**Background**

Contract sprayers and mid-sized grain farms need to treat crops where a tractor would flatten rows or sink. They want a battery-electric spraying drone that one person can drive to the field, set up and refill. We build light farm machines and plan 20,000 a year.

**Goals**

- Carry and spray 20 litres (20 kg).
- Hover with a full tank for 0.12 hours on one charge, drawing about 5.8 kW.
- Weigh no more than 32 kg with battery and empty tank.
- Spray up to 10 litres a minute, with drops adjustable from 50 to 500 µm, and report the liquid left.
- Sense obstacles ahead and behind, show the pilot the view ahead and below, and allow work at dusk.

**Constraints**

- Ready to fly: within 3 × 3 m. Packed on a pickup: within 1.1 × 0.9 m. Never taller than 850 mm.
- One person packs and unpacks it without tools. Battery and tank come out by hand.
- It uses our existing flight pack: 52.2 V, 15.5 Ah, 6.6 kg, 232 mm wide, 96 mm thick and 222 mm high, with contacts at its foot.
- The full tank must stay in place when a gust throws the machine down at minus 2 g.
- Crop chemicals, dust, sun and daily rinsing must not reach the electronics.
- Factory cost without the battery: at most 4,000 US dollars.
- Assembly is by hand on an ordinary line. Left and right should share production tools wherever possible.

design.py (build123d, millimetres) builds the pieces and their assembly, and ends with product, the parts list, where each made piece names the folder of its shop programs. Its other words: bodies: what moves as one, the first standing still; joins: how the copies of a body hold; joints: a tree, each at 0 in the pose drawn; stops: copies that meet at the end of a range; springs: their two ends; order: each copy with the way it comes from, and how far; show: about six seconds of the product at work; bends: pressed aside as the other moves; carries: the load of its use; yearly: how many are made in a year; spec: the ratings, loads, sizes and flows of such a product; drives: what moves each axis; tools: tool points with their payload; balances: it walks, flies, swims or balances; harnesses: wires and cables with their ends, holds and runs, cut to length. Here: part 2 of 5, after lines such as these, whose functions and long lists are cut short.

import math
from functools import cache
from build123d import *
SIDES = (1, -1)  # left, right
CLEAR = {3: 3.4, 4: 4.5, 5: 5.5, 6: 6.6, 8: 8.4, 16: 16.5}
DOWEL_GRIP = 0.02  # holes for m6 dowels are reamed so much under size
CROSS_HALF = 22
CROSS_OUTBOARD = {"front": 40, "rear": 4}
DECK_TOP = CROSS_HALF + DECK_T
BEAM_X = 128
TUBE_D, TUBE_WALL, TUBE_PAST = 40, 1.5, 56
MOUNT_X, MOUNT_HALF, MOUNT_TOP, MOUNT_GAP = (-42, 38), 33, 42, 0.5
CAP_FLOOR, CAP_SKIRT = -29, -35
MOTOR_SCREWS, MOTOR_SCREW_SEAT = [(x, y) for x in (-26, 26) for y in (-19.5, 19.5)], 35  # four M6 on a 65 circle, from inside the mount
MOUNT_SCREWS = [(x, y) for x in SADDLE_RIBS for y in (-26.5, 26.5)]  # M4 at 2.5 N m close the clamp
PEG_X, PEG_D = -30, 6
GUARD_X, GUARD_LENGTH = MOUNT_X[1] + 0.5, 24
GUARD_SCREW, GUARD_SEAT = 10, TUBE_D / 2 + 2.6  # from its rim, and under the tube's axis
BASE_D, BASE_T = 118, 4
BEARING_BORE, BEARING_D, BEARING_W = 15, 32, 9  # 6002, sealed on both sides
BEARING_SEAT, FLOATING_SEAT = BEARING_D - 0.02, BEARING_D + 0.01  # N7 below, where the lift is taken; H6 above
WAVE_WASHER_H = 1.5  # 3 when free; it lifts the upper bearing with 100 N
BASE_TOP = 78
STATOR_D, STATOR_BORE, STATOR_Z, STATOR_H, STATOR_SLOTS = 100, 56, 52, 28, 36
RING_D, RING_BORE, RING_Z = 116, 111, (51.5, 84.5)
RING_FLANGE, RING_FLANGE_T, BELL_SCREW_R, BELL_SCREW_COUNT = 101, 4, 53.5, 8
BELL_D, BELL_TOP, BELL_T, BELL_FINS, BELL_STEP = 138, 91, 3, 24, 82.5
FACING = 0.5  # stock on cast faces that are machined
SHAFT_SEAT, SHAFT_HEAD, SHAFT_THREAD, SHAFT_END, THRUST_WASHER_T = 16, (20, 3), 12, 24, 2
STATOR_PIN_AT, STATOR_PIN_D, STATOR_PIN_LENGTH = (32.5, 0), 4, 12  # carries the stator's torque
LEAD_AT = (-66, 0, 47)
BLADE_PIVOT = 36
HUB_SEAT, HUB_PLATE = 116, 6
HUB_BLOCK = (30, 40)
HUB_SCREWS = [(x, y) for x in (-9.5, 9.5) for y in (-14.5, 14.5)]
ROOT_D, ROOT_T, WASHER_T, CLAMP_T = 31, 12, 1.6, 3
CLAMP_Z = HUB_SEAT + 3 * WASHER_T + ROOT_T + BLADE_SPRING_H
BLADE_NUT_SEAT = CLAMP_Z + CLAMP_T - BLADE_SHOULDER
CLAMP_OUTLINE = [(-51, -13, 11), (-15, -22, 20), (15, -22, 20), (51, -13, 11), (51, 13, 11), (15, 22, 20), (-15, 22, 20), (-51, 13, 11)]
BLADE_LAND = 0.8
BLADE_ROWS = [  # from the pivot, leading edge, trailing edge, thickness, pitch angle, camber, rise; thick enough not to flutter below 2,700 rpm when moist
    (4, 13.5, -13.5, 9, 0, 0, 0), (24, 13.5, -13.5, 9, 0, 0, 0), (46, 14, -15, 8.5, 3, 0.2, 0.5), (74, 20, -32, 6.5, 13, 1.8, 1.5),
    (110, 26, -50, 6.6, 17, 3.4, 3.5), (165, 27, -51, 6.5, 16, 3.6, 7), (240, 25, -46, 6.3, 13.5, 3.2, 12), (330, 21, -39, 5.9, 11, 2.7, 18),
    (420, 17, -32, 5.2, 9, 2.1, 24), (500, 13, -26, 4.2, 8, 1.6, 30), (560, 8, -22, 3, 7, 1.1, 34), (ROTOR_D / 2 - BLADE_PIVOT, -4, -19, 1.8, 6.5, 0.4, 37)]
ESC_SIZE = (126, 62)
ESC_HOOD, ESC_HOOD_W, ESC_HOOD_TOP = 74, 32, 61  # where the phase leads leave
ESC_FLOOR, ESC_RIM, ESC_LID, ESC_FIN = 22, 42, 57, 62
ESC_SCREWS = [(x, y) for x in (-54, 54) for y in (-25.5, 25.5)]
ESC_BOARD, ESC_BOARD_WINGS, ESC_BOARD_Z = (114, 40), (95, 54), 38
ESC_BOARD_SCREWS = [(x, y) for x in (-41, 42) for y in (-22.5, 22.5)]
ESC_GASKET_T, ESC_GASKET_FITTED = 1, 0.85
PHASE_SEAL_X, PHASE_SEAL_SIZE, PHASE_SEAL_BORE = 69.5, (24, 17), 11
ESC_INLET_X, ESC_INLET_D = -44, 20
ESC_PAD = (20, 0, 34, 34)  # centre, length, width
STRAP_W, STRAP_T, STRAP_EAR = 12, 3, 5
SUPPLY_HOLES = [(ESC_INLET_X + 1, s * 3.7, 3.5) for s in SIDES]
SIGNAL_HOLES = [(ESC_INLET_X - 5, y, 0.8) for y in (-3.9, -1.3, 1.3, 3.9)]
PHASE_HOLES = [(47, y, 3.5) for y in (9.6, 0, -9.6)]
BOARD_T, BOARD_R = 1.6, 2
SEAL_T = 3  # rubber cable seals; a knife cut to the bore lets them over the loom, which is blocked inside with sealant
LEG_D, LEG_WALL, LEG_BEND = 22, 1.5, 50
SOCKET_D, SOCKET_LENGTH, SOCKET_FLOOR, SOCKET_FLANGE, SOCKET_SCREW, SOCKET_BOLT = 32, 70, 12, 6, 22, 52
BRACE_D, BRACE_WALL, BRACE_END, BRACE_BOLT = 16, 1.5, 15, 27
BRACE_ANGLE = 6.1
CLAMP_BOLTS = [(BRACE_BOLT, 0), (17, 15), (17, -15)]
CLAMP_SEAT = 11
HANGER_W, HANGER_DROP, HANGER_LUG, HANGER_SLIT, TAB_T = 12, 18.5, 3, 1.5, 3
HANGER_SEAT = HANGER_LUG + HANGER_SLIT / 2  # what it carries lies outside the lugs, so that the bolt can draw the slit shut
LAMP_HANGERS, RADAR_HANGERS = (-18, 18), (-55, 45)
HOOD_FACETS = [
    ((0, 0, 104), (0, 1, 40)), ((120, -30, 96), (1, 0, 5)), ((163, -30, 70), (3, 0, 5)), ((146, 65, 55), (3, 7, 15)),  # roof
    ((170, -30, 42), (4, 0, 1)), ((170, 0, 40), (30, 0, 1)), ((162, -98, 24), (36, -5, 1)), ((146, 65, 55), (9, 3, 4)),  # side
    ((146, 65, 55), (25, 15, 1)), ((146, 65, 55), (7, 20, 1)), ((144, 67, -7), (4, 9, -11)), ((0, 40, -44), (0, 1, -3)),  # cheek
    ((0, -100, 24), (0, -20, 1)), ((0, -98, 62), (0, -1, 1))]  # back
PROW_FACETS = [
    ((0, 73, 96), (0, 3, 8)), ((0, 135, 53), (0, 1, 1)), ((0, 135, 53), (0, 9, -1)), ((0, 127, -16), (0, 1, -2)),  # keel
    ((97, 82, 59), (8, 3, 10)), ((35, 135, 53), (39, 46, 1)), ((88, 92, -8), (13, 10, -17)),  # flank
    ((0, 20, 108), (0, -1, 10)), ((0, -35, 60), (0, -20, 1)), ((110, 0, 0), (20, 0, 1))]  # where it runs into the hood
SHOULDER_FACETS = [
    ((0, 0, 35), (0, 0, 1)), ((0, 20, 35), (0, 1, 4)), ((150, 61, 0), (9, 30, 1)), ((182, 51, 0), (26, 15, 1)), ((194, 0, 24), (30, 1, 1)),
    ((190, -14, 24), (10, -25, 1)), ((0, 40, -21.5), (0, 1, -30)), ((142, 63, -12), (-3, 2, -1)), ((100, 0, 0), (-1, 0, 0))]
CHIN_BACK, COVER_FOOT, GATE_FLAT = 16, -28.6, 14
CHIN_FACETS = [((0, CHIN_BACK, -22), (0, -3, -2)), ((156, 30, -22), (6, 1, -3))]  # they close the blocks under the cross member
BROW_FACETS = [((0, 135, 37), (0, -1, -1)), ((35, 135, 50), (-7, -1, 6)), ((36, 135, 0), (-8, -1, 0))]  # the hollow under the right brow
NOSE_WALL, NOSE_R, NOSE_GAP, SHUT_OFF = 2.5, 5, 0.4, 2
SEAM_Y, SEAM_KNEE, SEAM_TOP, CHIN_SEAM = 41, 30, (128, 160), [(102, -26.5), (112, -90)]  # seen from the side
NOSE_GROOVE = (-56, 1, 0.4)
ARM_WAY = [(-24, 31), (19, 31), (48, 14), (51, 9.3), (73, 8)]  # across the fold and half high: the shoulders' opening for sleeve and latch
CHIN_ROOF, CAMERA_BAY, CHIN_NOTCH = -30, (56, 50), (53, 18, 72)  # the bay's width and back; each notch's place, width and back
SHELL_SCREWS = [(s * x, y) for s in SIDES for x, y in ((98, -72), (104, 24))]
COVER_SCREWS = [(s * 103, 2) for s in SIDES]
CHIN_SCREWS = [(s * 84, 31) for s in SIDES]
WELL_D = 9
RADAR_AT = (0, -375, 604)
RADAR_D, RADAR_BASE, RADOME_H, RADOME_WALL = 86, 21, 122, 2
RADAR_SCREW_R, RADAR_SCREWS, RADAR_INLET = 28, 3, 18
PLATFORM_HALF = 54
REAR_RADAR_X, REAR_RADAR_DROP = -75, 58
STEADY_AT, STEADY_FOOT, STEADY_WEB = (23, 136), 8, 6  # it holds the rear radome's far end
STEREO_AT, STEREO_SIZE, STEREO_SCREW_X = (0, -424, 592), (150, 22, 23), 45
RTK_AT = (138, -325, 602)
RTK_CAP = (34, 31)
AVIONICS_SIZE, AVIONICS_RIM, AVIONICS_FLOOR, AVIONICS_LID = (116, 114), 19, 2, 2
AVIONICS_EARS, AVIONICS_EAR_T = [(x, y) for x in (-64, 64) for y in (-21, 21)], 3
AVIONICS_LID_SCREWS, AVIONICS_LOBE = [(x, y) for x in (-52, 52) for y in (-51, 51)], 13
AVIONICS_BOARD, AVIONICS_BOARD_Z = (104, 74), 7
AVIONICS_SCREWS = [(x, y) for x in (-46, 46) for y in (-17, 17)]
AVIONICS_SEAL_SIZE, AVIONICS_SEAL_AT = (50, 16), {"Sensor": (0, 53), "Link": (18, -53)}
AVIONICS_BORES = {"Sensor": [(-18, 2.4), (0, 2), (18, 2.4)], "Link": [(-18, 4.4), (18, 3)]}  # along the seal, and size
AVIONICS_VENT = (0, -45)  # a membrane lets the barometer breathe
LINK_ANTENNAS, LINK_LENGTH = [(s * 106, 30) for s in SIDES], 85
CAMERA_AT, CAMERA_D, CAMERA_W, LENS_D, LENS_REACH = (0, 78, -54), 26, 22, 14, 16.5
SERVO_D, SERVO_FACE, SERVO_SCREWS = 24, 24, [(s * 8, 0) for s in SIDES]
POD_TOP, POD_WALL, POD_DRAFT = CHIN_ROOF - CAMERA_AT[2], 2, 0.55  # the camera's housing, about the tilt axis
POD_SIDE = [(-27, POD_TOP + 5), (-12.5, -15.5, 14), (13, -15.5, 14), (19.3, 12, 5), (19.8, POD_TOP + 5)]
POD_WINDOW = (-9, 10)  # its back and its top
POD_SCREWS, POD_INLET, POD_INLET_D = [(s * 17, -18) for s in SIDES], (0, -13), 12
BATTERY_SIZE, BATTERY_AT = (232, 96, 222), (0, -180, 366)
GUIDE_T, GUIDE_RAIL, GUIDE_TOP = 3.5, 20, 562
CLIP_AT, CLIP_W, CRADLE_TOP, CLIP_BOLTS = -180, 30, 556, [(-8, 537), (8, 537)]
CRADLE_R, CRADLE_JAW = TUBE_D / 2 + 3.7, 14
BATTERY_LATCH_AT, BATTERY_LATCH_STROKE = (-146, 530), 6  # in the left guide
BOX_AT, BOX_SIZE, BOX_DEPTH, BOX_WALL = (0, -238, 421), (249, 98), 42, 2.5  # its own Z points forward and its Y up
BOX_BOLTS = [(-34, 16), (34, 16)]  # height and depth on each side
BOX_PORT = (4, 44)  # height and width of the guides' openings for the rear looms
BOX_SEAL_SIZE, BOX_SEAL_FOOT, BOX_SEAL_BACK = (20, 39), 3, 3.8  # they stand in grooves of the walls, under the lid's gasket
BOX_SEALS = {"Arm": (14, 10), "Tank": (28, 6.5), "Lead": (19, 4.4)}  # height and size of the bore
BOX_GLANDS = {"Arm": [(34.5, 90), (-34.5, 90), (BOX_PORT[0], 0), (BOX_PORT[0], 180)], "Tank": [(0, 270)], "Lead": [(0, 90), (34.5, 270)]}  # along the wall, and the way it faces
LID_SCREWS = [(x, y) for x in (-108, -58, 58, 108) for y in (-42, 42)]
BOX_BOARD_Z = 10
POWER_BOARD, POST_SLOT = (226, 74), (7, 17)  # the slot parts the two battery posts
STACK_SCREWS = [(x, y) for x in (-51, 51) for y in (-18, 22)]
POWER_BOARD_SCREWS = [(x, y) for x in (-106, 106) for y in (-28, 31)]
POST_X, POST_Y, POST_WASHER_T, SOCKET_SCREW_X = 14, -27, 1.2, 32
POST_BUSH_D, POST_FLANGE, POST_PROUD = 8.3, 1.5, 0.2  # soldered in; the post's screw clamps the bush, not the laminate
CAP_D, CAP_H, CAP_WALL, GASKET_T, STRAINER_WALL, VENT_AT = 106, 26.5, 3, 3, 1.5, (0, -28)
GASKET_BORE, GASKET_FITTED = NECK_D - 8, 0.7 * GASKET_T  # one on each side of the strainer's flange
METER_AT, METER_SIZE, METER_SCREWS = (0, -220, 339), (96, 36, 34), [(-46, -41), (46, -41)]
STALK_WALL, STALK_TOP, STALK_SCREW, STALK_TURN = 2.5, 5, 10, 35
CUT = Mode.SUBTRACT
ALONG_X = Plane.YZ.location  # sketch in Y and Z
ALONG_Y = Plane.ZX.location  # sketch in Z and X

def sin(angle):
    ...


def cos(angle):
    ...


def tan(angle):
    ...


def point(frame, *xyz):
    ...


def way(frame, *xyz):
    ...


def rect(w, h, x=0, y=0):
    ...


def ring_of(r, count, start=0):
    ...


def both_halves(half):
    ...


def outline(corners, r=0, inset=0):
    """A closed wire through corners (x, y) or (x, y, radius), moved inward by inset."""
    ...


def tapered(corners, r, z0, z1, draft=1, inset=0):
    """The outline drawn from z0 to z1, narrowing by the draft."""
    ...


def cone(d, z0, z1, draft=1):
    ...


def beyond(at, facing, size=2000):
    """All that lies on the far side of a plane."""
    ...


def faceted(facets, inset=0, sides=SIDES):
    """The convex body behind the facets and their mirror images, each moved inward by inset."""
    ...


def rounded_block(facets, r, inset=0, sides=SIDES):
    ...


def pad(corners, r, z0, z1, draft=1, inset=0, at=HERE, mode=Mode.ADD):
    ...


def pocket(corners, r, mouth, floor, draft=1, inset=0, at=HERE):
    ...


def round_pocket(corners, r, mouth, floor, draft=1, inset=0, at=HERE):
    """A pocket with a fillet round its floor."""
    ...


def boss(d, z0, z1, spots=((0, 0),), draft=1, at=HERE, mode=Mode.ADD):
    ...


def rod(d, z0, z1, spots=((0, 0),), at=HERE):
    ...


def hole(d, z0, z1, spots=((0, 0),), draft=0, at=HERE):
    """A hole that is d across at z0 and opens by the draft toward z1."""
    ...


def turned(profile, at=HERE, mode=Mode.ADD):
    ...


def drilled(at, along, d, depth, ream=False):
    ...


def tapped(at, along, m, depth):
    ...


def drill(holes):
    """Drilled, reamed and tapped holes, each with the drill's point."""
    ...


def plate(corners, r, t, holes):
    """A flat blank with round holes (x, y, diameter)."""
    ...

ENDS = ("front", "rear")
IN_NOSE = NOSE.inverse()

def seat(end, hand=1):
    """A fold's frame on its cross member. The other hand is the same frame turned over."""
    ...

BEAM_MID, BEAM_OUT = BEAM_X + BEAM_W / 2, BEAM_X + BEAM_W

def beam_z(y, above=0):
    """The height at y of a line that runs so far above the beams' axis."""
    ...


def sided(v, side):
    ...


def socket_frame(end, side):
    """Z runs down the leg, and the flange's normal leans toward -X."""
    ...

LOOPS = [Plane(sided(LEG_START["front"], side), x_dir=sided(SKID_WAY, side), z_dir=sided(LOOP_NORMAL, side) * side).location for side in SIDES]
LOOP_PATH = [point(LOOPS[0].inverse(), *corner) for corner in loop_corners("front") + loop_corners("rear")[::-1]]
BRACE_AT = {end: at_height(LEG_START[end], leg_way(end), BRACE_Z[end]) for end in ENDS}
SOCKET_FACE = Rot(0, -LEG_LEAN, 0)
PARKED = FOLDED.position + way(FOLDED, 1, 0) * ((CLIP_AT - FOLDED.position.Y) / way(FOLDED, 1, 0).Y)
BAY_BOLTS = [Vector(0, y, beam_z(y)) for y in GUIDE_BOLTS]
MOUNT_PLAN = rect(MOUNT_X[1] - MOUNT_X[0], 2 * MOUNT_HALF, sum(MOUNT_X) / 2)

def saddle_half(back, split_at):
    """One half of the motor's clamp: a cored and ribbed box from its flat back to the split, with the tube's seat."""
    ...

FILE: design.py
STALK_BOSSES = [spot for s in SIDES for spot in ring_of(STALK_SCREW, 2, 90 + s * STALK_TURN)]


def cap_holes():
    return [tapped((x, y, CAP_FLOOR), (0, 0, 1), 4, 9) for x, y in STALK_BOSSES]


@cache
def make_mount_cap(cast=False):
    with BuildPart() as cap:
        pad(MOUNT_PLAN, 8, CAP_FLOOR, CAP_SKIRT, 6)
        pocket(MOUNT_PLAN, 8, CAP_SKIRT, CAP_FLOOR, 4, 2.6)
        hole(8, CAP_FLOOR, CAP_SKIRT - 1, MOUNT_SCREWS, 3)
        saddle_half(CAP_FLOOR, -MOUNT_GAP)
        hole(CLEAR[4], CAP_FLOOR, -MOUNT_GAP, MOUNT_SCREWS, 1.5)
        boss(PEG_D + 0.3, CAP_FLOOR + 1, -17, [(PEG_X, 0)], 1.5)  # keeps the mount from twisting on the tube
        boss(9, CAP_FLOOR + 1, CAP_FLOOR + 7.5, STALK_BOSSES, 3)
        hole(9, CAP_FLOOR, CAP_FLOOR + 4, draft=5)
        if not cast:
            drill(cap_holes())
    return cap.part


GUARD_PLAN = rect(2 * MOUNT_HALF - 2, 62, 0, -2)
GUARD_CHANNEL = rect(9, 20, 0, -GUARD_SEAT - 10)  # the screw's head lies in it
GUARD_HOLES = [drilled((0, -GUARD_SEAT, GUARD_SCREW), (0, 1, 0), 3.8, 8)]


@cache
def make_end_guard(moulded=False):
    wall = 2.5
    with BuildPart() as room:
        pad(GUARD_PLAN, 16, 0, GUARD_LENGTH - wall, 10, wall)
        pocket(GUARD_CHANNEL, 1, 0, GUARD_LENGTH, -0.6, 0.3 - wall)
    with BuildPart() as guard:
        pad(GUARD_PLAN, 16, 0, GUARD_LENGTH, 10)
        add(room.part, mode=CUT)
        pocket(GUARD_CHANNEL, 1, wall, GUARD_LENGTH, -0.6, (GUARD_SCREW - wall) * tan(0.6))
        pad(rect(2, 6, MOUNT_HALF - 1.9), 0, 0, 1)  # flat for the gate
        boss(TUBE_D - 2 * TUBE_WALL - 0.45, GUARD_LENGTH - 1, 4, draft=0.6)  # spigot in the tube
        hole(32, GUARD_LENGTH - wall, 3, draft=0.6)
        if not moulded:
            drill(GUARD_HOLES)
    return guard.part


# ---------------------------------------------------------------- lift motors and rotors

WAVE_SEAT = BASE_TOP - BEARING_W - WAVE_WASHER_H
BASE_BORE = [(BEARING_D / 2 + 0.5, MOUNT_TOP), (BEARING_SEAT / 2, MOUNT_TOP + 0.5), (BEARING_SEAT / 2, MOUNT_TOP + BEARING_W), (14, MOUNT_TOP + BEARING_W),
             (14, WAVE_SEAT), (FLOATING_SEAT / 2, WAVE_SEAT), (FLOATING_SEAT / 2, BASE_TOP - 0.5), (BEARING_D / 2 + 0.5, BASE_TOP)]
STATOR_SEAT = [(STATOR_BORE / 2 - 0.48, BASE_TOP), (STATOR_BORE / 2 + 0.02, BASE_TOP - 0.5), (STATOR_BORE / 2 + 0.02, STATOR_Z), (42, STATOR_Z)]


def base_holes():
    return ([tapped((x, y, MOUNT_TOP), (0, 0, 1), 6, 12) for x, y in MOTOR_SCREWS]
            + [drilled((*STATOR_PIN_AT, STATOR_Z), (0, 0, -1), STATOR_PIN_D - DOWEL_GRIP, STATOR_PIN_LENGTH / 2 + 0.7, ream=True)])


@cache
def make_motor_base(cast=False):
    with BuildPart() as base:
        boss(BASE_D, MOUNT_TOP, MOUNT_TOP + BASE_T, draft=3)
        pad(rect(14, 24, LEAD_AT[0] + 7), 2, MOUNT_TOP, MOUNT_TOP + 2)  # shelf under the phase leads
        pocket(rect(30, 20, -55), 0, MOUNT_TOP + BASE_T + 1, MOUNT_TOP + 2, 5)
        hole(13, MOUNT_TOP, MOUNT_TOP + BASE_T, ring_of(47, 12, 180)[1:], 5)  # cooling air
        boss(STATOR_BORE + 1.8, MOUNT_TOP + 1, BASE_TOP)
        hole(49, MOUNT_TOP + BASE_T, BASE_TOP, draft=1.5)
        boss(38.5, MOUNT_TOP + 1, BASE_TOP)
        boss(12.6, MOUNT_TOP + 1, STATOR_Z + 0.5, MOTOR_SCREWS, 2)
        boss(9.6, MOUNT_TOP + 1, STATOR_Z + 0.5, [STATOR_PIN_AT], 2)
        hole(3.4, MOUNT_TOP, STATOR_Z + 0.5, MOTOR_SCREWS, 3)
        hole(2.6, MOUNT_TOP + 3.5, STATOR_Z + 0.5, [STATOR_PIN_AT], 3)
        with PolarLocations(22, 6):
            pad(rect(9, 3.6), 0, MOUNT_TOP + 1, BASE_TOP - 4, 1.2)
        hole(26, MOUNT_TOP, BASE_TOP, draft=1.5)
        hole(30.4, BASE_TOP - BEARING_W + 0.5, BASE_TOP, draft=3)
        if not cast:
            turned([(0, MOUNT_TOP), *BASE_BORE, (0, BASE_TOP)], mode=CUT)
            turned([*STATOR_SEAT, (42, BASE_TOP)], mode=CUT)
            drill(base_holes())
    return base.part


BELL_SEAT = [(RING_D / 2 + 0.52, BELL_STEP), (RING_D / 2 + 0.02, BELL_STEP + 0.5), (RING_D / 2 + 0.02, RING_Z[1]), (RING_FLANGE / 2 - 2, RING_Z[1])]
BELL_SCREWS = ring_of(BELL_SCREW_R, BELL_SCREW_COUNT)


def bell_holes():
    return ([tapped((x, y, BELL_TOP), (0, 0, -1), 5, 13) for x, y in HUB_SCREWS]
            + [drilled((x, y, BELL_TOP), (0, 0, -1), CLEAR[3], BELL_TOP - RING_Z[1] + 1) for x, y in BELL_SCREWS])


@cache
def make_motor_bell(cast=False):
    """It is balanced to G6.3 together with its ring, magnets and shaft."""
    under, top = BELL_TOP - BELL_T, BELL_TOP + FACING
    with BuildPart() as bell:
        boss(BELL_D + 2 * FACING, top, under, draft=3)
        with PolarLocations(0, BELL_FINS):  # fan blades, which also centre the rotor ring
            pad(rect(17, 3, 60), 1, under + 1, BELL_STEP, 2)
        with PolarLocations(0, BELL_SCREW_COUNT):
            pad(rect(42, 3, 31.5), 0, under + 1, under - 3, 3)
        boss(8, under + 1, RING_Z[1] - FACING, BELL_SCREWS, 3)
        turned([(0, under + 1), (13, under + 1), (12.5, BASE_TOP + 2), (10.1, BASE_TOP + 1.5), (10, BASE_TOP - FACING), (0, BASE_TOP - FACING)])
        boss(11, under + 1, BASE_TOP + 3, HUB_SCREWS, 2)
        hole(2.8, under - 1, BASE_TOP + 3, HUB_SCREWS, 3)
        hole(SHAFT_SEAT - 2, top, BASE_TOP - FACING, draft=2.7)
        if not cast:
            boss(BELL_D, BASE_TOP, BELL_TOP, draft=0, mode=Mode.INTERSECT)
            turned([*BELL_SEAT, (BELL_SEAT[-1][0], BELL_STEP)], mode=CUT)
            hole(SHAFT_SEAT, BASE_TOP, BELL_TOP)
            drill(bell_holes())
    return bell.part


RING_INSIDE = [(RING_BORE / 2 + 0.4, RING_Z[0]), (RING_BORE / 2, RING_Z[0] + 0.4), (RING_BORE / 2, RING_Z[1] - RING_FLANGE_T), (RING_FLANGE / 2, RING_Z[1] - RING_FLANGE_T)]
RING_OUTSIDE = [(RING_D / 2 - 0.8, RING_Z[0]), (RING_D / 2, RING_Z[0] + 0.8)]
RING_HOLES = [tapped((x, y, RING_Z[1]), (0, 0, -1), 3, RING_FLANGE_T + 1.2) for x, y in BELL_SCREWS]


@cache
def make_rotor_ring():
    with BuildPart() as ring:
        turned([*RING_INSIDE, (RING_FLANGE / 2, RING_Z[1]), (RING_D / 2, RING_Z[1]), *RING_OUTSIDE[::-1]])
        drill(RING_HOLES)
    return ring.part


SHAFT_SHOULDER = MOUNT_TOP + 0.3
SHAFT_PROFILE = [(SHAFT_THREAD / 2 - 0.8, SHAFT_END), (SHAFT_THREAD / 2, SHAFT_END + 0.8), (SHAFT_THREAD / 2, SHAFT_SHOULDER), (BEARING_BORE / 2 - 0.3, SHAFT_SHOULDER),
                 (BEARING_BORE / 2, SHAFT_SHOULDER + 0.5), (BEARING_BORE / 2, BASE_TOP + 0.5), (SHAFT_SEAT / 2 + 0.02, BASE_TOP + 2),
                 (SHAFT_SEAT / 2 + 0.02, BELL_TOP), (SHAFT_HEAD[0] / 2, BELL_TOP), (SHAFT_HEAD[0] / 2, BELL_TOP + SHAFT_HEAD[1])]


@cache
def make_motor_shaft():
    with BuildPart() as shaft:
        turned([(0, SHAFT_END), *SHAFT_PROFILE, (0, BELL_TOP + SHAFT_HEAD[1])])
    return shaft.part


HUB_PIVOTS = [(s * BLADE_PIVOT, 0) for s in SIDES]


@cache
def make_rotor_hub(cast=False):
    block, stock = rect(*HUB_BLOCK), FACING * cast
    parting, foot, top = HUB_SEAT - FACING, BELL_TOP - stock, CLAMP_Z + stock
    with BuildPart() as hub:
        pad(CLAMP_OUTLINE, 0, parting, parting - HUB_PLATE, 1.2)
        pad(block, 5, parting - 1, foot, 1, -1)
        pad(block, 5, parting, top, 1.2)  # spaces the clamp and stops the blades
        for z in (HUB_SEAT + stock, BLADE_NUT_SEAT - stock):
            boss(18, parting, z, HUB_PIVOTS, 3)
        for z in (HUB_SEAT + stock, BLADE_NUT_SEAT - stock):
            hole(6.5, parting, z, HUB_PIVOTS, 3)
        for z in (foot, top):
            hole(SHAFT_HEAD[0] - 2.6, parting, z, draft=2)
            hole(5.3, parting, z, HUB_SCREWS, 1.5)
            pocket(rect(7.5, 33), 3, z, parting + math.copysign(2, z - parting), 2)
        if not cast:
            hole(SHAFT_HEAD[0], foot, foot + SHAFT_HEAD[1] + 1)  # pilots on the shaft's head
            hole(8, BLADE_NUT_SEAT, HUB_SEAT, HUB_PIVOTS)
    return hub.part


CLAMP_HOLES = [(x, y, CLEAR[5]) for x, y in HUB_SCREWS] + [(x, y, 8.1) for x, y in HUB_PIVOTS]


@cache
def make_blade_clamp():
    with BuildPart() as clamp:
        plate(CLAMP_OUTLINE, 0, CLAMP_T, CLAMP_HOLES)
    return clamp.part


def aerofoil(x, lead, trail, thick, pitch, camber, rise):
    """A cambered section with a small land at each edge, where the mould parts."""
    nose = 0.5 - 0.22 * min(pitch / 6, 1)  # where it is thickest
    skins = []
    for s in SIDES:
        skin = []
        for t in ((1 - cos(18 * k)) / 2 for k in range(11)):
            y = lead + (trail - lead) * t
            full = math.sin(math.pi * t ** (math.log(0.5) / math.log(nose))) ** 0.75 if 0 < t < 1 else 0
            skin.append(Vector(x, y, rise + y * tan(pitch) + 4 * camber * t * (1 - t) + s * (BLADE_LAND + (thick - BLADE_LAND) * full) / 2))
        skins.append(skin)
    upper, lower = skins
    steps = [(1 - cos(18 * k)) / 2 + 0.01 * k for k in range(11)]
    return Wire([Edge.make_spline(upper, parameters=steps), Edge.make_line(upper[-1], lower[-1]), Edge.make_spline(lower, parameters=steps), Edge.make_line(lower[0], upper[0])])


def shank_pockets(hand=1):
    return [tapered(rect(56, 4.6, 42, hand * y), 2, -12, top, 0.6) for y, top in ((-7, 0.6), (0, 1.8), (7, 1.4))]


@cache
def make_anticlockwise_blade():
    """Blades are weighed and fitted in pairs of equal moment."""
    with BuildPart() as blade:
        loft([Face(aerofoil(*row)) for row in BLADE_ROWS])
        for s in SIDES:
            boss(ROOT_D, 0, s * ROOT_T / 2, draft=2)
            pad(rect(2, 4, 0.9 - ROOT_D / 2), 0, 0, s * 1.8)  # flat for the gate
        for s in SIDES:
            hole(8.2, 0, s * ROOT_T / 2, draft=0.5)
            turned([(8, s * 7), (8.3, s * 1.8), (11.8, s * 1.8), (12.1, s * 7)], mode=CUT)
        add(shank_pockets(), mode=CUT)
    return blade.part


@cache
def make_clockwise_blade():
    with BuildPart() as blade:
        mirror(make_anticlockwise_blade(), Plane.XZ)
    return blade.part


# ---------------------------------------------------------------- speed controllers


def tray_plan():
    (x, y), end, hood = (v / 2 for v in ESC_SIZE), PHASE_SEAL_X + SEAL_T / 2, ESC_HOOD_W / 2
    half = [(-x, -y), (x, -y), (x, -hood, 1), (end, -hood, 4)]
    return half + [(u, -v, *r) for u, v, *r in reversed(half)]


@cache
def make_controller_tray():
    plan, wall, rim = tray_plan(), 2.5, ESC_RIM - ESC_GASKET_FITTED
    with BuildPart() as tray:
        pad(plan, 7, ESC_FLOOR, rim)
        pad(rect(*ESC_SIZE), 7, ESC_FLOOR, MOUNT_GAP)
        round_pocket(plan, 7, rim, ESC_FLOOR + wall, 0.5, wall)
        round_pocket(rect(*ESC_SIZE), 7, MOUNT_GAP, ESC_FLOOR, 0.5, wall)
        with GridLocations(8, ESC_SIZE[1], 11, 2):  # side ribs
            for z in (ESC_RIM - 3, 12):
                pad(rect(2.4, 4), 0, ESC_FLOOR, z)
        for z in (rim, MOUNT_GAP):
            boss(9, ESC_FLOOR, z, ESC_SCREWS, 0.5)
        for z in (rim, MOUNT_GAP):
            hole(CLEAR[4], ESC_FLOOR, z, ESC_SCREWS, 0.5)
        boss(7, ESC_FLOOR + 1, ESC_BOARD_Z, ESC_BOARD_SCREWS, 0.5)
        hole(2.2, ESC_FLOOR + wall, ESC_BOARD_Z, ESC_BOARD_SCREWS, 0.5)
        hole(ESC_INLET_D + 4, ESC_FLOOR, ESC_FLOOR + wall, [(ESC_INLET_X, 0)], 3)
        hole(TUBE_D, -70, 70, at=ALONG_X)
    return tray.part


def lid_holes():
    return [tapped((x, y, ESC_RIM), (0, 0, 1), 4, 10) for x, y in ESC_SCREWS]


ESC_PAD_Z = (ESC_BOARD_Z + BOARD_T + 2.4, ESC_BOARD_Z + BOARD_T + 4.2)
ESC_ROOM = both_halves([(49, -28.5), (49, -21), (60.5, -21), (60.5, 21), (49, 21), (49, 28.5)])
PHASE_WAY = [tapered(rect(30, 18, ESC_SIZE[0] / 2), 0, ESC_RIM - 1, ESC_RIM + 15.5, 3),
             tapered(rect(SEAL_T + 0.3, PHASE_SEAL_SIZE[0] + 0.2, PHASE_SEAL_X), 0, ESC_RIM - 1, ESC_RIM + PHASE_SEAL_SIZE[1] - 0.4, 1.1)]
ESC_GASKET = (tray_plan(), 7, both_halves([(48.5, -28), (48.5, -20.2), (60, -20.2), (60, 20.2), (48.5, 20.2), (48.5, 28)]), [(x, y, CLEAR[4]) for x, y in ESC_SCREWS])


@cache
def make_controller_lid(cast=False):
    plan, wall = rect(*ESC_SIZE), 2.2
    x, y, long, wide = ESC_PAD
    with BuildPart() as lid:
        pad(plan, 7, ESC_RIM, ESC_LID, 3, 0.3)
        pad(rect(29, ESC_HOOD_W - 1, ESC_HOOD - 14.5), 4, ESC_RIM, ESC_HOOD_TOP, 3)
        pocket(ESC_ROOM, 3, ESC_RIM, ESC_LID - wall, 3)
        pad(rect(long + 2, wide + 2, x, y), 3, ESC_LID - 1, ESC_PAD_Z[1], 3)  # reaches down to the transistors
        with Locations((x, y)), GridLocations(6, 0, 5, 1):
            pocket(rect(4, wide - 4), 1.2, ESC_LID + 1, ESC_PAD_Z[1] + 3, 2.5)
        with Locations((x - 21, y)), GridLocations(6, 0, 13, 1):  # fins
            pad(rect(2, 44), 0.8, ESC_LID - 0.5, ESC_FIN, 2.5)
        add(PHASE_WAY, mode=CUT)
        hole(2.4, ESC_RIM + 8, ESC_RIM, ESC_SCREWS, 2.5)
        if not cast:
            drill(lid_holes())
    return lid.part


def gasket(corners, r, window, holes, t):
    with BuildPart() as frame:
        plate(corners, r, t, holes)
        pocket(window, 3, 0, t, 0)
    return frame.part


@cache
def make_controller_gasket():
    return gasket(*ESC_GASKET, ESC_GASKET_T)


def seal_blank(kind):
    """The outline of a cable seal, which stands on Y = 0, and its bores."""
    if kind in AVIONICS_BORES:
        wide, high = AVIONICS_SEAL_SIZE
        return rect(wide, high, 0, high / 2), 0, SEAL_T, [(x, high / 2, bore) for x, bore in AVIONICS_BORES[kind]]
    (wide, high), (y, bore) = (PHASE_SEAL_SIZE, (PHASE_SEAL_SIZE[1] / 2, PHASE_SEAL_BORE)) if kind == "Phase" else (BOX_SEAL_SIZE, BOX_SEALS[kind])
    return rect(wide, high, 0, high / 2), 0, SEAL_T, [(0, y, bore)]


@cache
def make_cable_seal(kind):
    with BuildPart() as seal:
        plate(*seal_blank(kind))
    return seal.part


@cache
def make_controller_strap():
    r, ears = TUBE_D / 2, [(0, y) for _, y in ESC_SCREWS[:2]]
    with BuildPart() as strap:
        rod(TUBE_D + 2 * STRAP_T, -STRAP_W, STRAP_W, at=ALONG_X)
        pad(rect(30, 80), 0, 0, -STRAP_EAR, 0)
        pad(rect(STRAP_W, 63), 4, -MOUNT_GAP, -r - 2 * STRAP_T, mode=Mode.INTERSECT)
        hole(TUBE_D, -STRAP_W, STRAP_W, at=ALONG_X)
        hole(CLEAR[4], 0, -STRAP_EAR, ears, 1)
        hole(7.4, -STRAP_EAR, -r, ears, 1)
    return strap.part


# ---------------------------------------------------------------- landing gear


def loop_holes():
    frames = [LOOPS[0].inverse() * socket_frame(end, 1) for end in ENDS]
    return [drilled(point(at, 0, LEG_D / 2, SOCKET_BOLT), way(at, 0, -1, 0), 4.2, LEG_D + 1) for at in frames]


@cache
def make_left_landing_loop():
    with BuildPart() as loop:
        with BuildLine() as path:
            FilletPolyline(*[(p.X, p.Y) for p in LOOP_PATH], radius=LEG_BEND)
        with BuildSketch(Plane(LOOP_PATH[0], z_dir=LOOP_PATH[1] - LOOP_PATH[0])):
            Circle(LEG_D / 2)
            Circle(LEG_D / 2 - LEG_WALL, mode=CUT)
        sweep(path=path.line)
        drill(loop_holes())
    return loop.part


@cache
def make_right_landing_loop():
    with BuildPart() as loop:
        mirror(make_left_landing_loop(), Plane.XY)
    return loop.part


def socket_holes():
    return ([drilled(point(SOCKET_FACE, 0, s * SOCKET_SCREW), way(SOCKET_FACE, 0, 0, 1), CLEAR[6], SOCKET_FLANGE + 1) for s in SIDES]
            + [drilled((0, SOCKET_D / 2 - 1, SOCKET_BOLT), (0, -1, 0), 4.2, SOCKET_D)])

@cache
def make_leg_socket(cast=False):
    with BuildPart() as socket:
        pad([(-19, -12), (-8, -31), (8, -31), (19, -12), (19, 12), (8, 31), (-8, 31), (-19, 12)], 7, -12, 20, 1.5)
        split(bisect_by=Plane(SOCKET_FACE).offset(SOCKET_FLANGE), keep=Keep.BOTTOM)
        add(tapered(rect(12, 3, 0, 29.6), 0, -12, 20, 0).cut(SOCKET_FACE * beyond((0, 0, 2.6), (0, 0, 1))))  # flat for the gate
        boss(SOCKET_D, -12, SOCKET_LENGTH, draft=1.5)
        split(bisect_by=Plane(SOCKET_FACE))
        hole(18, -12, SOCKET_LENGTH, draft=1.1)
        if not cast:
            hole(LEG_D + 0.2, SOCKET_FLOOR, SOCKET_LENGTH)
            hole(LEG_D + 0.2, SOCKET_LENGTH - 0.5, SOCKET_LENGTH + 0.5, draft=45)
            drill(socket_holes())
    return socket.part


@cache
def make_front_brace_clamp():
    leg, gap, wall = Rot(0, 0, -BRACE_ANGLE), 0.4, 3
    plan = [(-16, -21), (24, -21), (24, -13), (40, -13), (40, 13), (24, 13), (24, 21), (-12, 21)]
    with BuildPart() as clamp:
        rod(LEG_D + 2 * wall, -30, 30, at=leg * ALONG_Y)
        rod(BRACE_D + 2 * wall - 0.4, 0, 50, at=ALONG_X)
        pad(rect(120, 80), 0, 0, gap + wall, 0)
        pad(plan, 3, gap, 20, 1.5, -0.6, mode=Mode.INTERSECT)
        boss(9.6, gap, CLAMP_SEAT, CLAMP_BOLTS)
        for s in SIDES:  # waisted, so that one clamp suits the front and the rear legs
            hole(LEG_D, 0, s * 40, draft=1, at=leg * ALONG_Y)
        hole(BRACE_D + 0.4, 0, 50, at=ALONG_X)
        hole(4.3, 0, CLAMP_SEAT, CLAMP_BOLTS, 0.5)
    return clamp.part


@cache
def make_back_brace_clamp():
    with BuildPart() as clamp:
        mirror(make_front_brace_clamp(), Plane.XY)
    return clamp.part


def brace_half(end):
    return BRACE_AT[end].X - BRACE_END


def brace_holes(end):
    return [drilled((s * (BRACE_AT[end].X - BRACE_BOLT), 0, BRACE_D / 2), (0, 0, -1), 4.2, BRACE_D + 1) for s in SIDES]


@cache
def brace(end):
    with BuildPart() as tube:
        with BuildSketch(Plane.YZ):
            Circle(BRACE_D / 2)
            Circle(BRACE_D / 2 - BRACE_WALL, mode=CUT)
        extrude(amount=brace_half(end), both=True)
        drill(brace_holes(end))
    return tube.part


def make_front_brace():
    return brace("front")


def make_rear_brace():
    return brace("rear")


def hanger_holes():
    return [drilled((0, HANGER_SEAT, -HANGER_DROP), (0, -1, 0), CLEAR[4], 2 * HANGER_SEAT + 1)]


@cache
def make_hanger(moulded=False):
    with BuildPart() as hanger:
        for s in SIDES:
            boss(BRACE_D + 6, 0, s * HANGER_W / 2, at=ALONG_X)
            pad(rect(2 * HANGER_SEAT, 18, 0, 3 - HANGER_DROP), 1.5, 0, s * HANGER_W / 2, 0.6, at=ALONG_X)
        for s in SIDES:
            hole(BRACE_D, 0, s * HANGER_W / 2, draft=0.6, at=ALONG_X)
            pad(rect(HANGER_SLIT, 24, 0, -HANGER_DROP), 0, 0, s * HANGER_W / 2, -0.6, at=ALONG_X, mode=CUT)
        if not moulded:
            drill(hanger_holes())
    return hanger.part


# ---------------------------------------------------------------- nose

PLATFORM_FACETS = [((0, 0, 0), (0, 0, 1)), ((0, STEREO_AT[1] - RADAR_AT[1], 0), (0, -1, 0)), ((PLATFORM_HALF, 0, 0), (5, 0, 2)), ((0, 48, 0), (0, 1, 2)),
                   ((36, 36, 0), (1, 1, 2)), ((0, 0, -48), (0, 0, -1))]  # about the radar's foot
RTK_SEATS = [IN_NOSE * Pos(sided(Vector(RTK_AT), side)) for side in SIDES]
NOSE_PARTS = {"shell": [(-200, DECK_TOP), (SEAM_Y - NOSE_GAP, DECK_TOP), (SEAM_Y, SEAM_KNEE), SEAM_TOP, (-200, SEAM_TOP[1])],
              "cover": [(200, SEAM_TOP[1]), SEAM_TOP, (SEAM_Y, SEAM_KNEE), (SEAM_Y, -CROSS_HALF), *CHIN_SEAM, (200, CHIN_SEAM[1][1])],
              "chin": [(-200, -CROSS_HALF), (SEAM_Y, -CROSS_HALF), *CHIN_SEAM, (-200, CHIN_SEAM[1][1])]}


def arm_way(start):
    """The opening round a root sleeve, from start outward. Its end and its back lean, for the mould's halves shut on them."""
    back, high = ARM_WAY[0]
    room = ALONG_X * tapered([(back - SHUT_OFF, 0, 0), *ARM_WAY, *[(y, -z) for y, z in reversed(ARM_WAY)]], 3, start, 150, 0)
    return room.cut(*[beyond((start, 0, 0), (-high, 0, s * SHUT_OFF)) for s in SIDES])


ARM_WAYS = [seat("front", side) * arm_way(start) for side in SIDES for start in (-4, -21)]


def nose_part(name):
    """The room between the seams that one of the three mouldings takes."""
    return ALONG_X * tapered(NOSE_PARTS[name], 0, -300, 300, 0, NOSE_GAP / 2)


@cache
def nose_body(inset=0):
    """The nose's skin, with the brows, the radar's platform and the antenna posts."""
    with BuildPart() as skin:
        for facets in (HOOD_FACETS, PROW_FACETS):
            add(rounded_block(facets, NOSE_R, inset))
        add([rounded_block(SHOULDER_FACETS, NOSE_R, inset, [side]) for side in SIDES])
        add(IN_NOSE * Pos(*RADAR_AT) * rounded_block(PLATFORM_FACETS, NOSE_R, inset))
        for top in RTK_SEATS:
            x, y, z = top.position
            add((Pos(x, y) * cone(49 - 2 * inset, z - 46, z + 8, 3)).cut(top * beyond((0, 0, -inset), (0, 0, 1))))
        add([faceted(BROW_FACETS, -inset, [side]) for side in SIDES], mode=CUT)
    return skin.part


@cache
def chin_body(inset=0):
    """The same skin below the cross member, with the camera's bay and a notch on each side of it."""
    (wide, back), (x, notch_wide, notch_back) = CAMERA_BAY, CHIN_NOTCH
    with BuildPart() as skin:
        for facets in (HOOD_FACETS, PROW_FACETS):
            add(rounded_block(facets + CHIN_FACETS, NOSE_R, inset))
        pocket(rect(wide, 100, 0, back + 50), 3, CHIN_ROOF + inset, -70, -8, -inset)
        for s in SIDES:
            pocket(rect(notch_wide, 100, s * x, notch_back + 50), 1.5, CHIN_ROOF + inset, -70, -3, -inset)
    return skin.part


def shell_holes():
    holes = [((x, RADAR_AT[1] + y, RADAR_AT[2]), (0, 0, -1), CLEAR[4]) for x, y in ring_of(RADAR_SCREW_R, RADAR_SCREWS, 90)]
    holes += [(RADAR_AT, (0, 0, -1), RADAR_INLET), (STEREO_AT, (0, 1, 0), 10)]
    holes += [(sided(Vector(RTK_AT), s), (0, 0, -1), 10.5) for s in SIDES] + [((s * STEREO_SCREW_X, *STEREO_AT[1:]), (0, 1, 0), CLEAR[4]) for s in SIDES]
    return [drilled(point(IN_NOSE, *at), way(IN_NOSE, *along), d, NOSE_WALL + 0.5) for at, along, d in holes]


@cache
def make_nose_shell(moulded=False):
    with BuildPart() as room:
        add(nose_body(NOSE_WALL))
        hole(WELL_D + 4, DECK_TOP, 110, SHELL_SCREWS, 1)
    with BuildPart() as shell:
        add(nose_body())
        add(nose_part("shell"), mode=Mode.INTERSECT)
        add(room.part, mode=CUT)
        add(ARM_WAYS[::2], mode=CUT)
        y, wide, deep = NOSE_GROOVE
        add(tapered(rect(400, wide, 0, y), 0, DECK_TOP, 120, 0).cut(nose_body(deep)), mode=CUT)
        rod(WELL_D + 3, DECK_TOP, DECK_TOP + 1, SHELL_SCREWS)
        hole(WELL_D, DECK_TOP + NOSE_WALL, 110, SHELL_SCREWS, 1)
        hole(CLEAR[4], DECK_TOP, DECK_TOP + NOSE_WALL, SHELL_SCREWS)
        if not moulded:
            drill(shell_holes())
    return shell.part


COVER_WELLS = [(z, x) for x, z in COVER_SCREWS]
COVER_SEAT = CROSS_OUTBOARD["front"]


@cache
def make_front_cover():
    with BuildPart() as room:
        add(nose_body(NOSE_WALL))
        hole(WELL_D + 4, COVER_SEAT, 140, COVER_WELLS, 1, ALONG_Y)
    with BuildPart() as cover:
        add(nose_body())
        pad(rect(2, GATE_FLAT, COVER_FOOT + 1), 0, CHIN_SEAM[0][0] - 1, CHIN_SEAM[0][0] + 2.5, at=ALONG_Y)  # flat for the gate
        add(nose_part("cover"), mode=Mode.INTERSECT)
        add(room.part, mode=CUT)
        add(ARM_WAYS[1::2], mode=CUT)
        rod(WELL_D + 3, COVER_SEAT, COVER_SEAT + 2, COVER_WELLS, ALONG_Y)
        hole(WELL_D, COVER_SEAT + NOSE_WALL, 140, COVER_WELLS, 1, ALONG_Y)
        hole(CLEAR[4], COVER_SEAT, COVER_SEAT + NOSE_WALL, COVER_WELLS, at=ALONG_Y)
    return cover.part


OVER_CAMERA = Pos(*CAMERA_AT[:2], CHIN_ROOF)
ANTENNA_WAYS = [Pos(x, y) * cone(14.5, -CROSS_HALF, -70, -3) for x, y in LINK_ANTENNAS]


@cache
def make_chin_cover():
    with BuildPart() as room:
        add(chin_body(NOSE_WALL))
        hole(WELL_D + 4, -CROSS_HALF, -70, CHIN_SCREWS, 1)
    with BuildPart() as chin:
        add(chin_body())
        pad(rect(GATE_FLAT, 2, 0, CHIN_BACK + 0.8), 0, -CROSS_HALF, -CROSS_HALF - 2)  # flat for the gate
        add(nose_part("chin"), mode=Mode.INTERSECT)
        add(room.part, mode=CUT)
        add(ANTENNA_WAYS, mode=CUT)
        rod(WELL_D + 3, -CROSS_HALF, -CROSS_HALF - 1, CHIN_SCREWS)
        hole(WELL_D, -CROSS_HALF - NOSE_WALL, -70, CHIN_SCREWS, 1)
        hole(CLEAR[4], -CROSS_HALF, -CROSS_HALF - NOSE_WALL, CHIN_SCREWS)
        hole(CLEAR[3], 0, NOSE_WALL, POD_SCREWS, at=OVER_CAMERA)
        hole(POD_INLET_D, 0, NOSE_WALL, [POD_INLET], at=OVER_CAMERA)
    return chin.part


@cache
def make_radar_base():
    r = RADAR_D / 2
    with BuildPart() as base:
        turned([(0, 0), (r + 0.5, 0), (r, RADAR_BASE), (r - RADOME_WALL - 0.1, RADAR_BASE), (r - RADOME_WALL - 0.25, RADAR_BASE + 6), (r - 3.8, RADAR_BASE + 6),
                (r - 4.6, 3, 1.5), (0, 3)])
        pad(rect(4, 12, r - 1.4), 0, 0, 3, 0.8)  # flat for the gate
        hole(RADAR_INLET, 0, 3, draft=5)
        hole(CLEAR[4], 0, 3, ring_of(RADAR_SCREW_R, RADAR_SCREWS, 90), 5)
    return base.part


@cache
def make_radome():
    r, top = RADAR_D / 2, RADAR_D / 2 - RADOME_H * tan(1)
    with BuildPart() as radome:
        turned([(r, 0), (top, RADOME_H, 5), (0, RADOME_H), (0, RADOME_H - RADOME_WALL), (top - RADOME_WALL, RADOME_H - RADOME_WALL, 3), (r - RADOME_WALL, 0)])
    return radome.part


@cache
def make_antenna_cap():
    r, high = RTK_CAP[0] / 2, RTK_CAP[1]
    with BuildPart() as cap:
        turned([(r - 2, 0), (r + 4, 0), (r + 3.8, 3, 1), (r, 3, 1), (r - 1.2, high, 3), (0, high), (0, high - 2), (r - 3.2, high - 2, 1)])
    return cap.part


def avionics_room(end):
    """The inside of the case, so far along it; lobes in its corners take the lid's screws."""
    (x, y), side = AVIONICS_LID_SCREWS[-1], AVIONICS_SIZE[0] / 2 - 3.5
    return both_halves([(x - 5, -end), (x - 5, 9 - y), (side, 9 - y), (side, y - 9), (x - 5, y - 9), (x - 5, end)])


AVIONICS_SEAL_FOOT = AVIONICS_RIM - AVIONICS_SEAL_SIZE[1]
AVIONICS_CORING = [tapered(rect(6, 9, x, y - math.copysign(1.5, y)), 2, 0, AVIONICS_LOBE, 2.5) for x, y in AVIONICS_LID_SCREWS]  # the lobes are cored from below
AVIONICS_GASKET = (rect(*AVIONICS_SIZE), 6, avionics_room(AVIONICS_SEAL_AT["Sensor"][1] - 3.5), [(x, y, CLEAR[3]) for x, y in AVIONICS_LID_SCREWS])


@cache
def make_avionics_case():
    wide = AVIONICS_SEAL_SIZE[0]
    with BuildPart() as case:
        pad(rect(*AVIONICS_SIZE), 6, 0, AVIONICS_RIM, 1.5)
        for x, y in AVIONICS_EARS:
            pad(rect(16, 11, x - math.copysign(3, x), y), 4, 0, AVIONICS_EAR_T, 3)
        round_pocket(avionics_room(AVIONICS_SIZE[1] / 2 - 3), 3, AVIONICS_RIM, AVIONICS_FLOOR, 2.5)
        for at in AVIONICS_SEAL_AT.values():  # each seal stands in a groove of the wall, under the lid's gasket
            pad(rect(wide + 12, 7.8, *at), 1, 1, AVIONICS_RIM, 1.5)
            pocket(rect(wide + 0.2, SEAL_T, *at), 0, AVIONICS_RIM, AVIONICS_SEAL_FOOT + 0.3, 1.1)
            pocket(rect(wide - 4, 14, *at), 0, AVIONICS_RIM, AVIONICS_SEAL_FOOT + 2, 2.5)
        hole(CLEAR[3], 0, AVIONICS_EAR_T, AVIONICS_EARS, 3)
        boss(7, 1, AVIONICS_BOARD_Z, AVIONICS_SCREWS, 3)
        hole(2.1, 1.5, AVIONICS_BOARD_Z, AVIONICS_SCREWS, 1.5)
        add(AVIONICS_CORING, mode=CUT)
        hole(2.2, AVIONICS_LOBE, AVIONICS_RIM, AVIONICS_LID_SCREWS, 1.5)
    return case.part


@cache
def make_avionics_gasket():
    return gasket(*AVIONICS_GASKET, ESC_GASKET_T)


@cache
def make_avionics_cover():
    with BuildPart() as cover:
        pad(rect(*AVIONICS_SIZE), 6, 0, AVIONICS_LID, 3)
        with GridLocations(10, 0, 9, 1):
            pad(rect(2, 72), 0, 1, AVIONICS_LID + 4, 3)
        for turn, size in zip((0, 90, 180, 270), 2 * AVIONICS_SIZE):  # they keep the edges on the gasket
            pad(rect(2, 90, size / 2 - 2), 0, 1, AVIONICS_LID + 4, 3, at=Rot(0, 0, turn))
        hole(CLEAR[3], 0, AVIONICS_LID, [*AVIONICS_LID_SCREWS, AVIONICS_VENT], 3)
    return cover.part


def angle_bracket(corners, holes, span, bend_at, flange, flange_holes):
    """A flat of sheet with one flange bent up along X, its inner face at Y = bend_at. The flange's outline and holes are given in X and Z."""
    plate(corners, 0, TAB_T, holes)
    wall = Plane.XZ.offset(-bend_at - TAB_T).location
    pad(flange, 0, 0, TAB_T, 0, at=wall)
    add([wall * Pos(x, z) * cone(d, 0, TAB_T, 0) for x, z, d in flange_holes], mode=CUT)
    edge = Plane.XZ.offset(TAB_T - bend_at) * Face(outline(rect(span[1] - span[0], TAB_T, sum(span) / 2, TAB_T / 2)))
    add(Solid.revolve(edge, 90, Axis((0, bend_at - TAB_T, 2 * TAB_T), (1, 0, 0))))


RADAR_BEND = REAR_RADAR_DROP - HANGER_SEAT - TAB_T
RADAR_BRACKET = ([(11.5, RADAR_BEND - TAB_T), (11.5, 38, 3), (-8, 36, 8), (-40, -22, 8), (36, -22, 8), (36, RADAR_BEND - TAB_T)],
                 [(0, 0, RADAR_INLET)] + [(x, y, CLEAR[4]) for x, y in ring_of(RADAR_SCREW_R, RADAR_SCREWS, 90)], (11.5, 36), RADAR_BEND,
                 [(36, 2 * TAB_T), (36, STEADY_AT[1] + 8, 4), (11.5, STEADY_AT[1] + 8, 4), (11.5, 2 * TAB_T)],
                 [(HANGER_DROP, x - REAR_RADAR_X, CLEAR[4]) for x in RADAR_HANGERS] + [(STEADY_AT[0], STEADY_AT[1] + TAB_T - STEADY_WEB / 2, CLEAR[3])])


@cache
def make_radar_bracket():
    with BuildPart() as bracket:
        angle_bracket(*RADAR_BRACKET)
    return bracket.part


STEADY_HOLE = [drilled((-STEADY_AT[0], RADAR_BEND, STEADY_WEB / 2), (0, -1, 0), 2.3, 11)]


@cache
def make_radar_steady(moulded=False):
    """A ring round the radome's taper, on a foot."""
    (x, along), wide = STEADY_AT, STEADY_FOOT
    bore = RADAR_D - 2 * (along - RADAR_BASE) * tan(1) + 0.1
    with BuildPart() as steady:
        boss(bore + 6, 0, STEADY_WEB, draft=0.6)
        pad(rect(wide, RADAR_BEND, -x, RADAR_BEND / 2), 1.5, 0, STEADY_WEB, 0.6)
        hole(bore, 0, STEADY_WEB, draft=1)
        if not moulded:
            drill(STEADY_HOLE)
    return steady.part


POD_HALF = SERVO_FACE + POD_WALL + 0.08
POD_OPENING = tapered(rect(CAMERA_W + 1.6, 50, 0, POD_WINDOW[0] + 25), 1.5, POD_WINDOW[1], -25, -3)
POD_HOLES = [drilled((POD_HALF, y, z), (-1, 0, 0), CLEAR[3], POD_WALL + 1) for y, z in SERVO_SCREWS]


@cache
def pod_body(inset=0):
    with BuildPart() as pod:
        pad(POD_SIDE, 0, -2 * POD_HALF, 2 * POD_HALF, 0, inset, ALONG_X)
        for s in SIDES:
            split(bisect_by=Plane((s * (POD_HALF - inset), 0, 0), z_dir=(-s * cos(POD_DRAFT), 0, sin(POD_DRAFT))))
        cheeks = pod.faces().sort_by(Axis.X)
        fillet([edge for edge in cheeks[0].edges() + cheeks[-1].edges() if edge.center().Z < POD_TOP], POD_WALL + 1 - inset)
    return pod.part


@cache
def make_camera_housing(moulded=False):
    """Its left cheek holds the servo, and the camera's lead winds in the right one."""
    with BuildPart() as room:
        add(pod_body(POD_WALL))
        for x, y in POD_SCREWS:
            pocket(rect(6, 14, x, y - 4), 2.5, POD_TOP + 1, -20, -0.6)
    with BuildPart() as housing:
        add(pod_body())
        split(bisect_by=Plane.XY.offset(POD_TOP), keep=Keep.BOTTOM)
        pad(rect(6, 2, 0, POD_SIDE[0][0] + 2.5), 0, POD_TOP, POD_TOP - 1.6)  # flat for the gate
        add([room.part, POD_OPENING], mode=CUT)
        hole(2.2, POD_TOP - 9, POD_TOP, POD_SCREWS, 0.6)
        if not moulded:
            drill(POD_HOLES)
    return housing.part


# ---------------------------------------------------------------- battery bay and power box

GUIDE_FACE = BEAM_X - GUIDE_T


@cache
def make_left_battery_guide(latched=True):
    (wide, thick, _), (_, middle, floor), rail = BATTERY_SIZE, BATTERY_AT, 3
    front, rear, foot = middle - thick / 2 - 3.6, middle + thick / 2 + 3.6, floor - 4
    port, nose = BOX_AT[2] + BOX_PORT[0], BOX_AT[1] - BOX_DEPTH
    port_low, port_high, port_back = port - BOX_PORT[1] / 2, port + BOX_PORT[1] / 2, BOX_AT[1] - 5
    with BuildPart() as guide:
        pad([(nose, 376), (front, foot), (rear, foot), (rear, GUIDE_TOP), (front, GUIDE_TOP), (front, 468), (nose, 468), (nose, port_high), (port_back, port_high, 6),
             (port_back, port_low, 6), (nose, port_low)], 1, BEAM_X, GUIDE_FACE, at=ALONG_X)
        for y, inward in ((front + 1.8, 1), (rear - 1.8, -1)):
            pad(rect(rail, GUIDE_TOP - foot - 1, y, (GUIDE_TOP + foot) / 2), 1, BEAM_X - 1, BEAM_X - GUIDE_RAIL, 0.6, at=ALONG_X)
            pad(rect(4, GUIDE_TOP - foot - 3, y + inward * rail / 2, (GUIDE_TOP + foot) / 2), 0, GUIDE_FACE, GUIDE_FACE - 1.9, 45, at=ALONG_X)  # its root is filled
        pad(rect(thick + 4, 3.6, middle, floor - 1.7), 0, BEAM_X - 1, BEAM_X - GUIDE_RAIL, 0.6, at=ALONG_X)  # ledge
        pad(rect(thick + 4, 4, middle, floor), 0, GUIDE_FACE, GUIDE_FACE - 1.9, 45, at=ALONG_X)
        for y in (middle - 20, middle + 20):  # runners
            pad(rect(2.4, GUIDE_TOP - foot - 6, y, (GUIDE_TOP + foot) / 2), 1, BEAM_X - 1, wide / 2 + 0.4, at=ALONG_X)
        frame = [(front + 1, beam_z(front + 1, 31)), (rear - 1, beam_z(rear - 1, 31)), (rear - 1, GUIDE_TOP - 1), (front + 1, GUIDE_TOP - 1)]
        pad(frame, 6, BEAM_X, BEAM_OUT - 4, 0.6, at=ALONG_X)
        round_pocket(frame, 6, BEAM_OUT - 4, BEAM_X, 0.6, 2.6, ALONG_X)
        for d, spots in ((CLEAR[6], [(at.Y, at.Z) for at in BAY_BOLTS]), (CLEAR[4], [(CLIP_AT + y, z) for y, z in CLIP_BOLTS]),
                         (CLEAR[4], [(BOX_AT[1] - depth, BOX_AT[2] + high) for high, depth in BOX_BOLTS])):
            hole(d, BEAM_X, GUIDE_FACE, spots, 1, ALONG_X)
        if latched:
            hole(10.2, BEAM_X, GUIDE_FACE, [BATTERY_LATCH_AT], 1, ALONG_X)
    return guide.part


@cache
def make_right_battery_guide():
    with BuildPart() as guide:
        mirror(make_left_battery_guide(latched=False), Plane.YZ)
    return guide.part


def cradle_holes():
    return [drilled((BEAM_X, y, z), (1, 0, 0), CLEAR[4], 4) for y, z in CLIP_BOLTS]


@cache
def make_arm_cradle(moulded=False):
    (x, _, z), r = PARKED, CRADLE_R
    side = Plane.XZ.location
    plan = [(BEAM_X, 517, 4), (190, 517, 10), (214, z - r - 10, 10), (x + CRADLE_JAW, z - r - 10, 4), (x + CRADLE_JAW, z - r, 4), (x - r, z - r, r - 0.2), (x - r, z + r, r - 0.2),
            (x + CRADLE_JAW, z + r, 4), (x + CRADLE_JAW, CRADLE_TOP, 4), (BEAM_X, CRADLE_TOP, 4)]
    with BuildPart() as cradle:
        for s in SIDES:
            pad(plan, 0, 0, s * CLIP_W / 2, 0.6, at=side)
        for s in SIDES:
            round_pocket(plan, 0, s * CLIP_W / 2, s * 1.5, 0.6, 3, side)
        if not moulded:
            drill(cradle_holes())
    return cradle.part


BOSS_CORES = [Pos(x, y) * cone(d, -1, deep, 0.6) for d, deep, spots in ((4.6, 17.5, LID_SCREWS), (2.45, 7.5, METER_SCREWS)) for x, y in spots]


def box_holes():
    return [drilled((s * BOX_SIZE[0] / 2, y, z), (-s, 0, 0), CLEAR[4], 4) for s in SIDES for y, z in BOX_BOLTS]


def glands(kind):
    """Each seal's frame in the box: Z leads out through the wall, and Y points to the lid."""
    frames = []
    for along, angle in BOX_GLANDS[kind]:
        out = Vector(round(cos(angle)), round(sin(angle)))
        x, y = (w * (size / 2 - BOX_SEAL_BACK) if w else along for w, size in zip(out, BOX_SIZE))
        frames.append(Plane((x, y, BOX_SEAL_FOOT), x_dir=Vector(0, 0, 1).cross(out), z_dir=out).location)
    return frames


@cache
def make_power_box(moulded=False):
    plan, (wide, high) = rect(*BOX_SIZE), BOX_SEAL_SIZE
    with BuildPart() as box:
        pad(plan, 6, 0, BOX_DEPTH, 0.6)
        round_pocket(plan, 6, BOX_DEPTH, BOX_WALL, 0.6, BOX_WALL)
        for at in (gland * Rot(-90, 0, 0) for kind in BOX_GLANDS for gland in glands(kind)):
            pad(rect(wide + 5, 6.4, 0, 0.6), 1, 1 - BOX_SEAL_FOOT, high, 0.6, at=at)
            pocket(rect(wide + 0.2, SEAL_T - 0.2), 0, high, 0.3, 0.55, at=at)
            pocket(rect(wide - 4.6, 12), 0, high, 2, 0.6, at=at)
        boss(7, 1, BOX_BOARD_Z, STACK_SCREWS + POWER_BOARD_SCREWS)
        hole(2.3, 1.6, BOX_BOARD_Z, STACK_SCREWS + POWER_BOARD_SCREWS, 0.5)
        boss(7, 1, BOX_BOARD_Z - 0.5, METER_SCREWS)
        for x, y in LID_SCREWS:
            pad(rect(8.4, 10.4, x, y + math.copysign(1, y)), 3.6, 1, BOX_DEPTH, 0.6)
        hole(2.6, 20, BOX_DEPTH, LID_SCREWS, 0.6)
        hole(12.5, 0, BOX_WALL, [(s * POST_X, POST_Y) for s in SIDES], 1)
        hole(6, 0, BOX_WALL, [(0, POST_Y)], 1)
        hole(CLEAR[4], 0, BOX_WALL, [(s * SOCKET_SCREW_X, POST_Y) for s in SIDES], 1)
        add(BOSS_CORES, mode=CUT)
        if not moulded:
            drill(box_holes())
    return box.part


LID_STOP_D, LID_GATE_X = 6, 17
LID_GASKET = (rect(BOX_SIZE[0] - 1, BOX_SIZE[1] - 1), 5.5, rect(BOX_SIZE[0] - 15, 71), [(x, y, LID_STOP_D + 0.2) for x, y in LID_SCREWS])


@cache
def make_power_lid():
    plan = rect(*BOX_SIZE)
    with BuildPart() as lid:
        pad(plan, 6, 0, BOX_WALL, 1.5, 0.5)
        with GridLocations(22, 0, 9, 1):
            pad(rect(2, 93), 0.8, 1, 5, 3)
        with GridLocations(0, 93.6, 1, 2):  # they keep the edges on the gasket
            pad(rect(232, 2), 0.8, 1, 7, 2)
        pad(rect(10, 4, LID_GATE_X, BOX_SIZE[1] / 2 - 0.5), 0, 0, 2, 1.5)  # flat for the gate, clear of the gasket
        boss(LID_STOP_D, 0, -GASKET_FITTED, LID_SCREWS)
        for z in (BOX_WALL, -GASKET_FITTED):
            hole(3.8, 0, z, LID_SCREWS, 1)
    return lid.part


@cache
def make_lid_gasket():
    return gasket(*LID_GASKET, GASKET_T)


def bare_board(corners, holes):
    with BuildPart() as board:
        plate(corners, BOARD_R, BOARD_T, holes)
    return board.part


def controller_board_plan():
    (x, y), (u, v) = ([side / 2 for side in size] for size in (ESC_BOARD, ESC_BOARD_WINGS))
    return both_halves([(u, -v), (u, -y), (x, -y), (x, y), (u, y), (u, v)])


def power_board_plan():
    (x, y), (wide, deep) = (side / 2 for side in POWER_BOARD), POST_SLOT
    return both_halves([(wide / 2, deep - y), (wide / 2, -y), (x, -y), (x, y)])


@cache
def make_controller_board():
    return bare_board(controller_board_plan(), [(x, y, 3.2) for x, y in ESC_BOARD_SCREWS] + SUPPLY_HOLES + SIGNAL_HOLES + PHASE_HOLES)


@cache
def make_power_board():
    return bare_board(power_board_plan(), [(x, y, 3.2) for x, y in STACK_SCREWS + POWER_BOARD_SCREWS] + [(s * POST_X, POST_Y, POST_BUSH_D + 0.1) for s in SIDES])
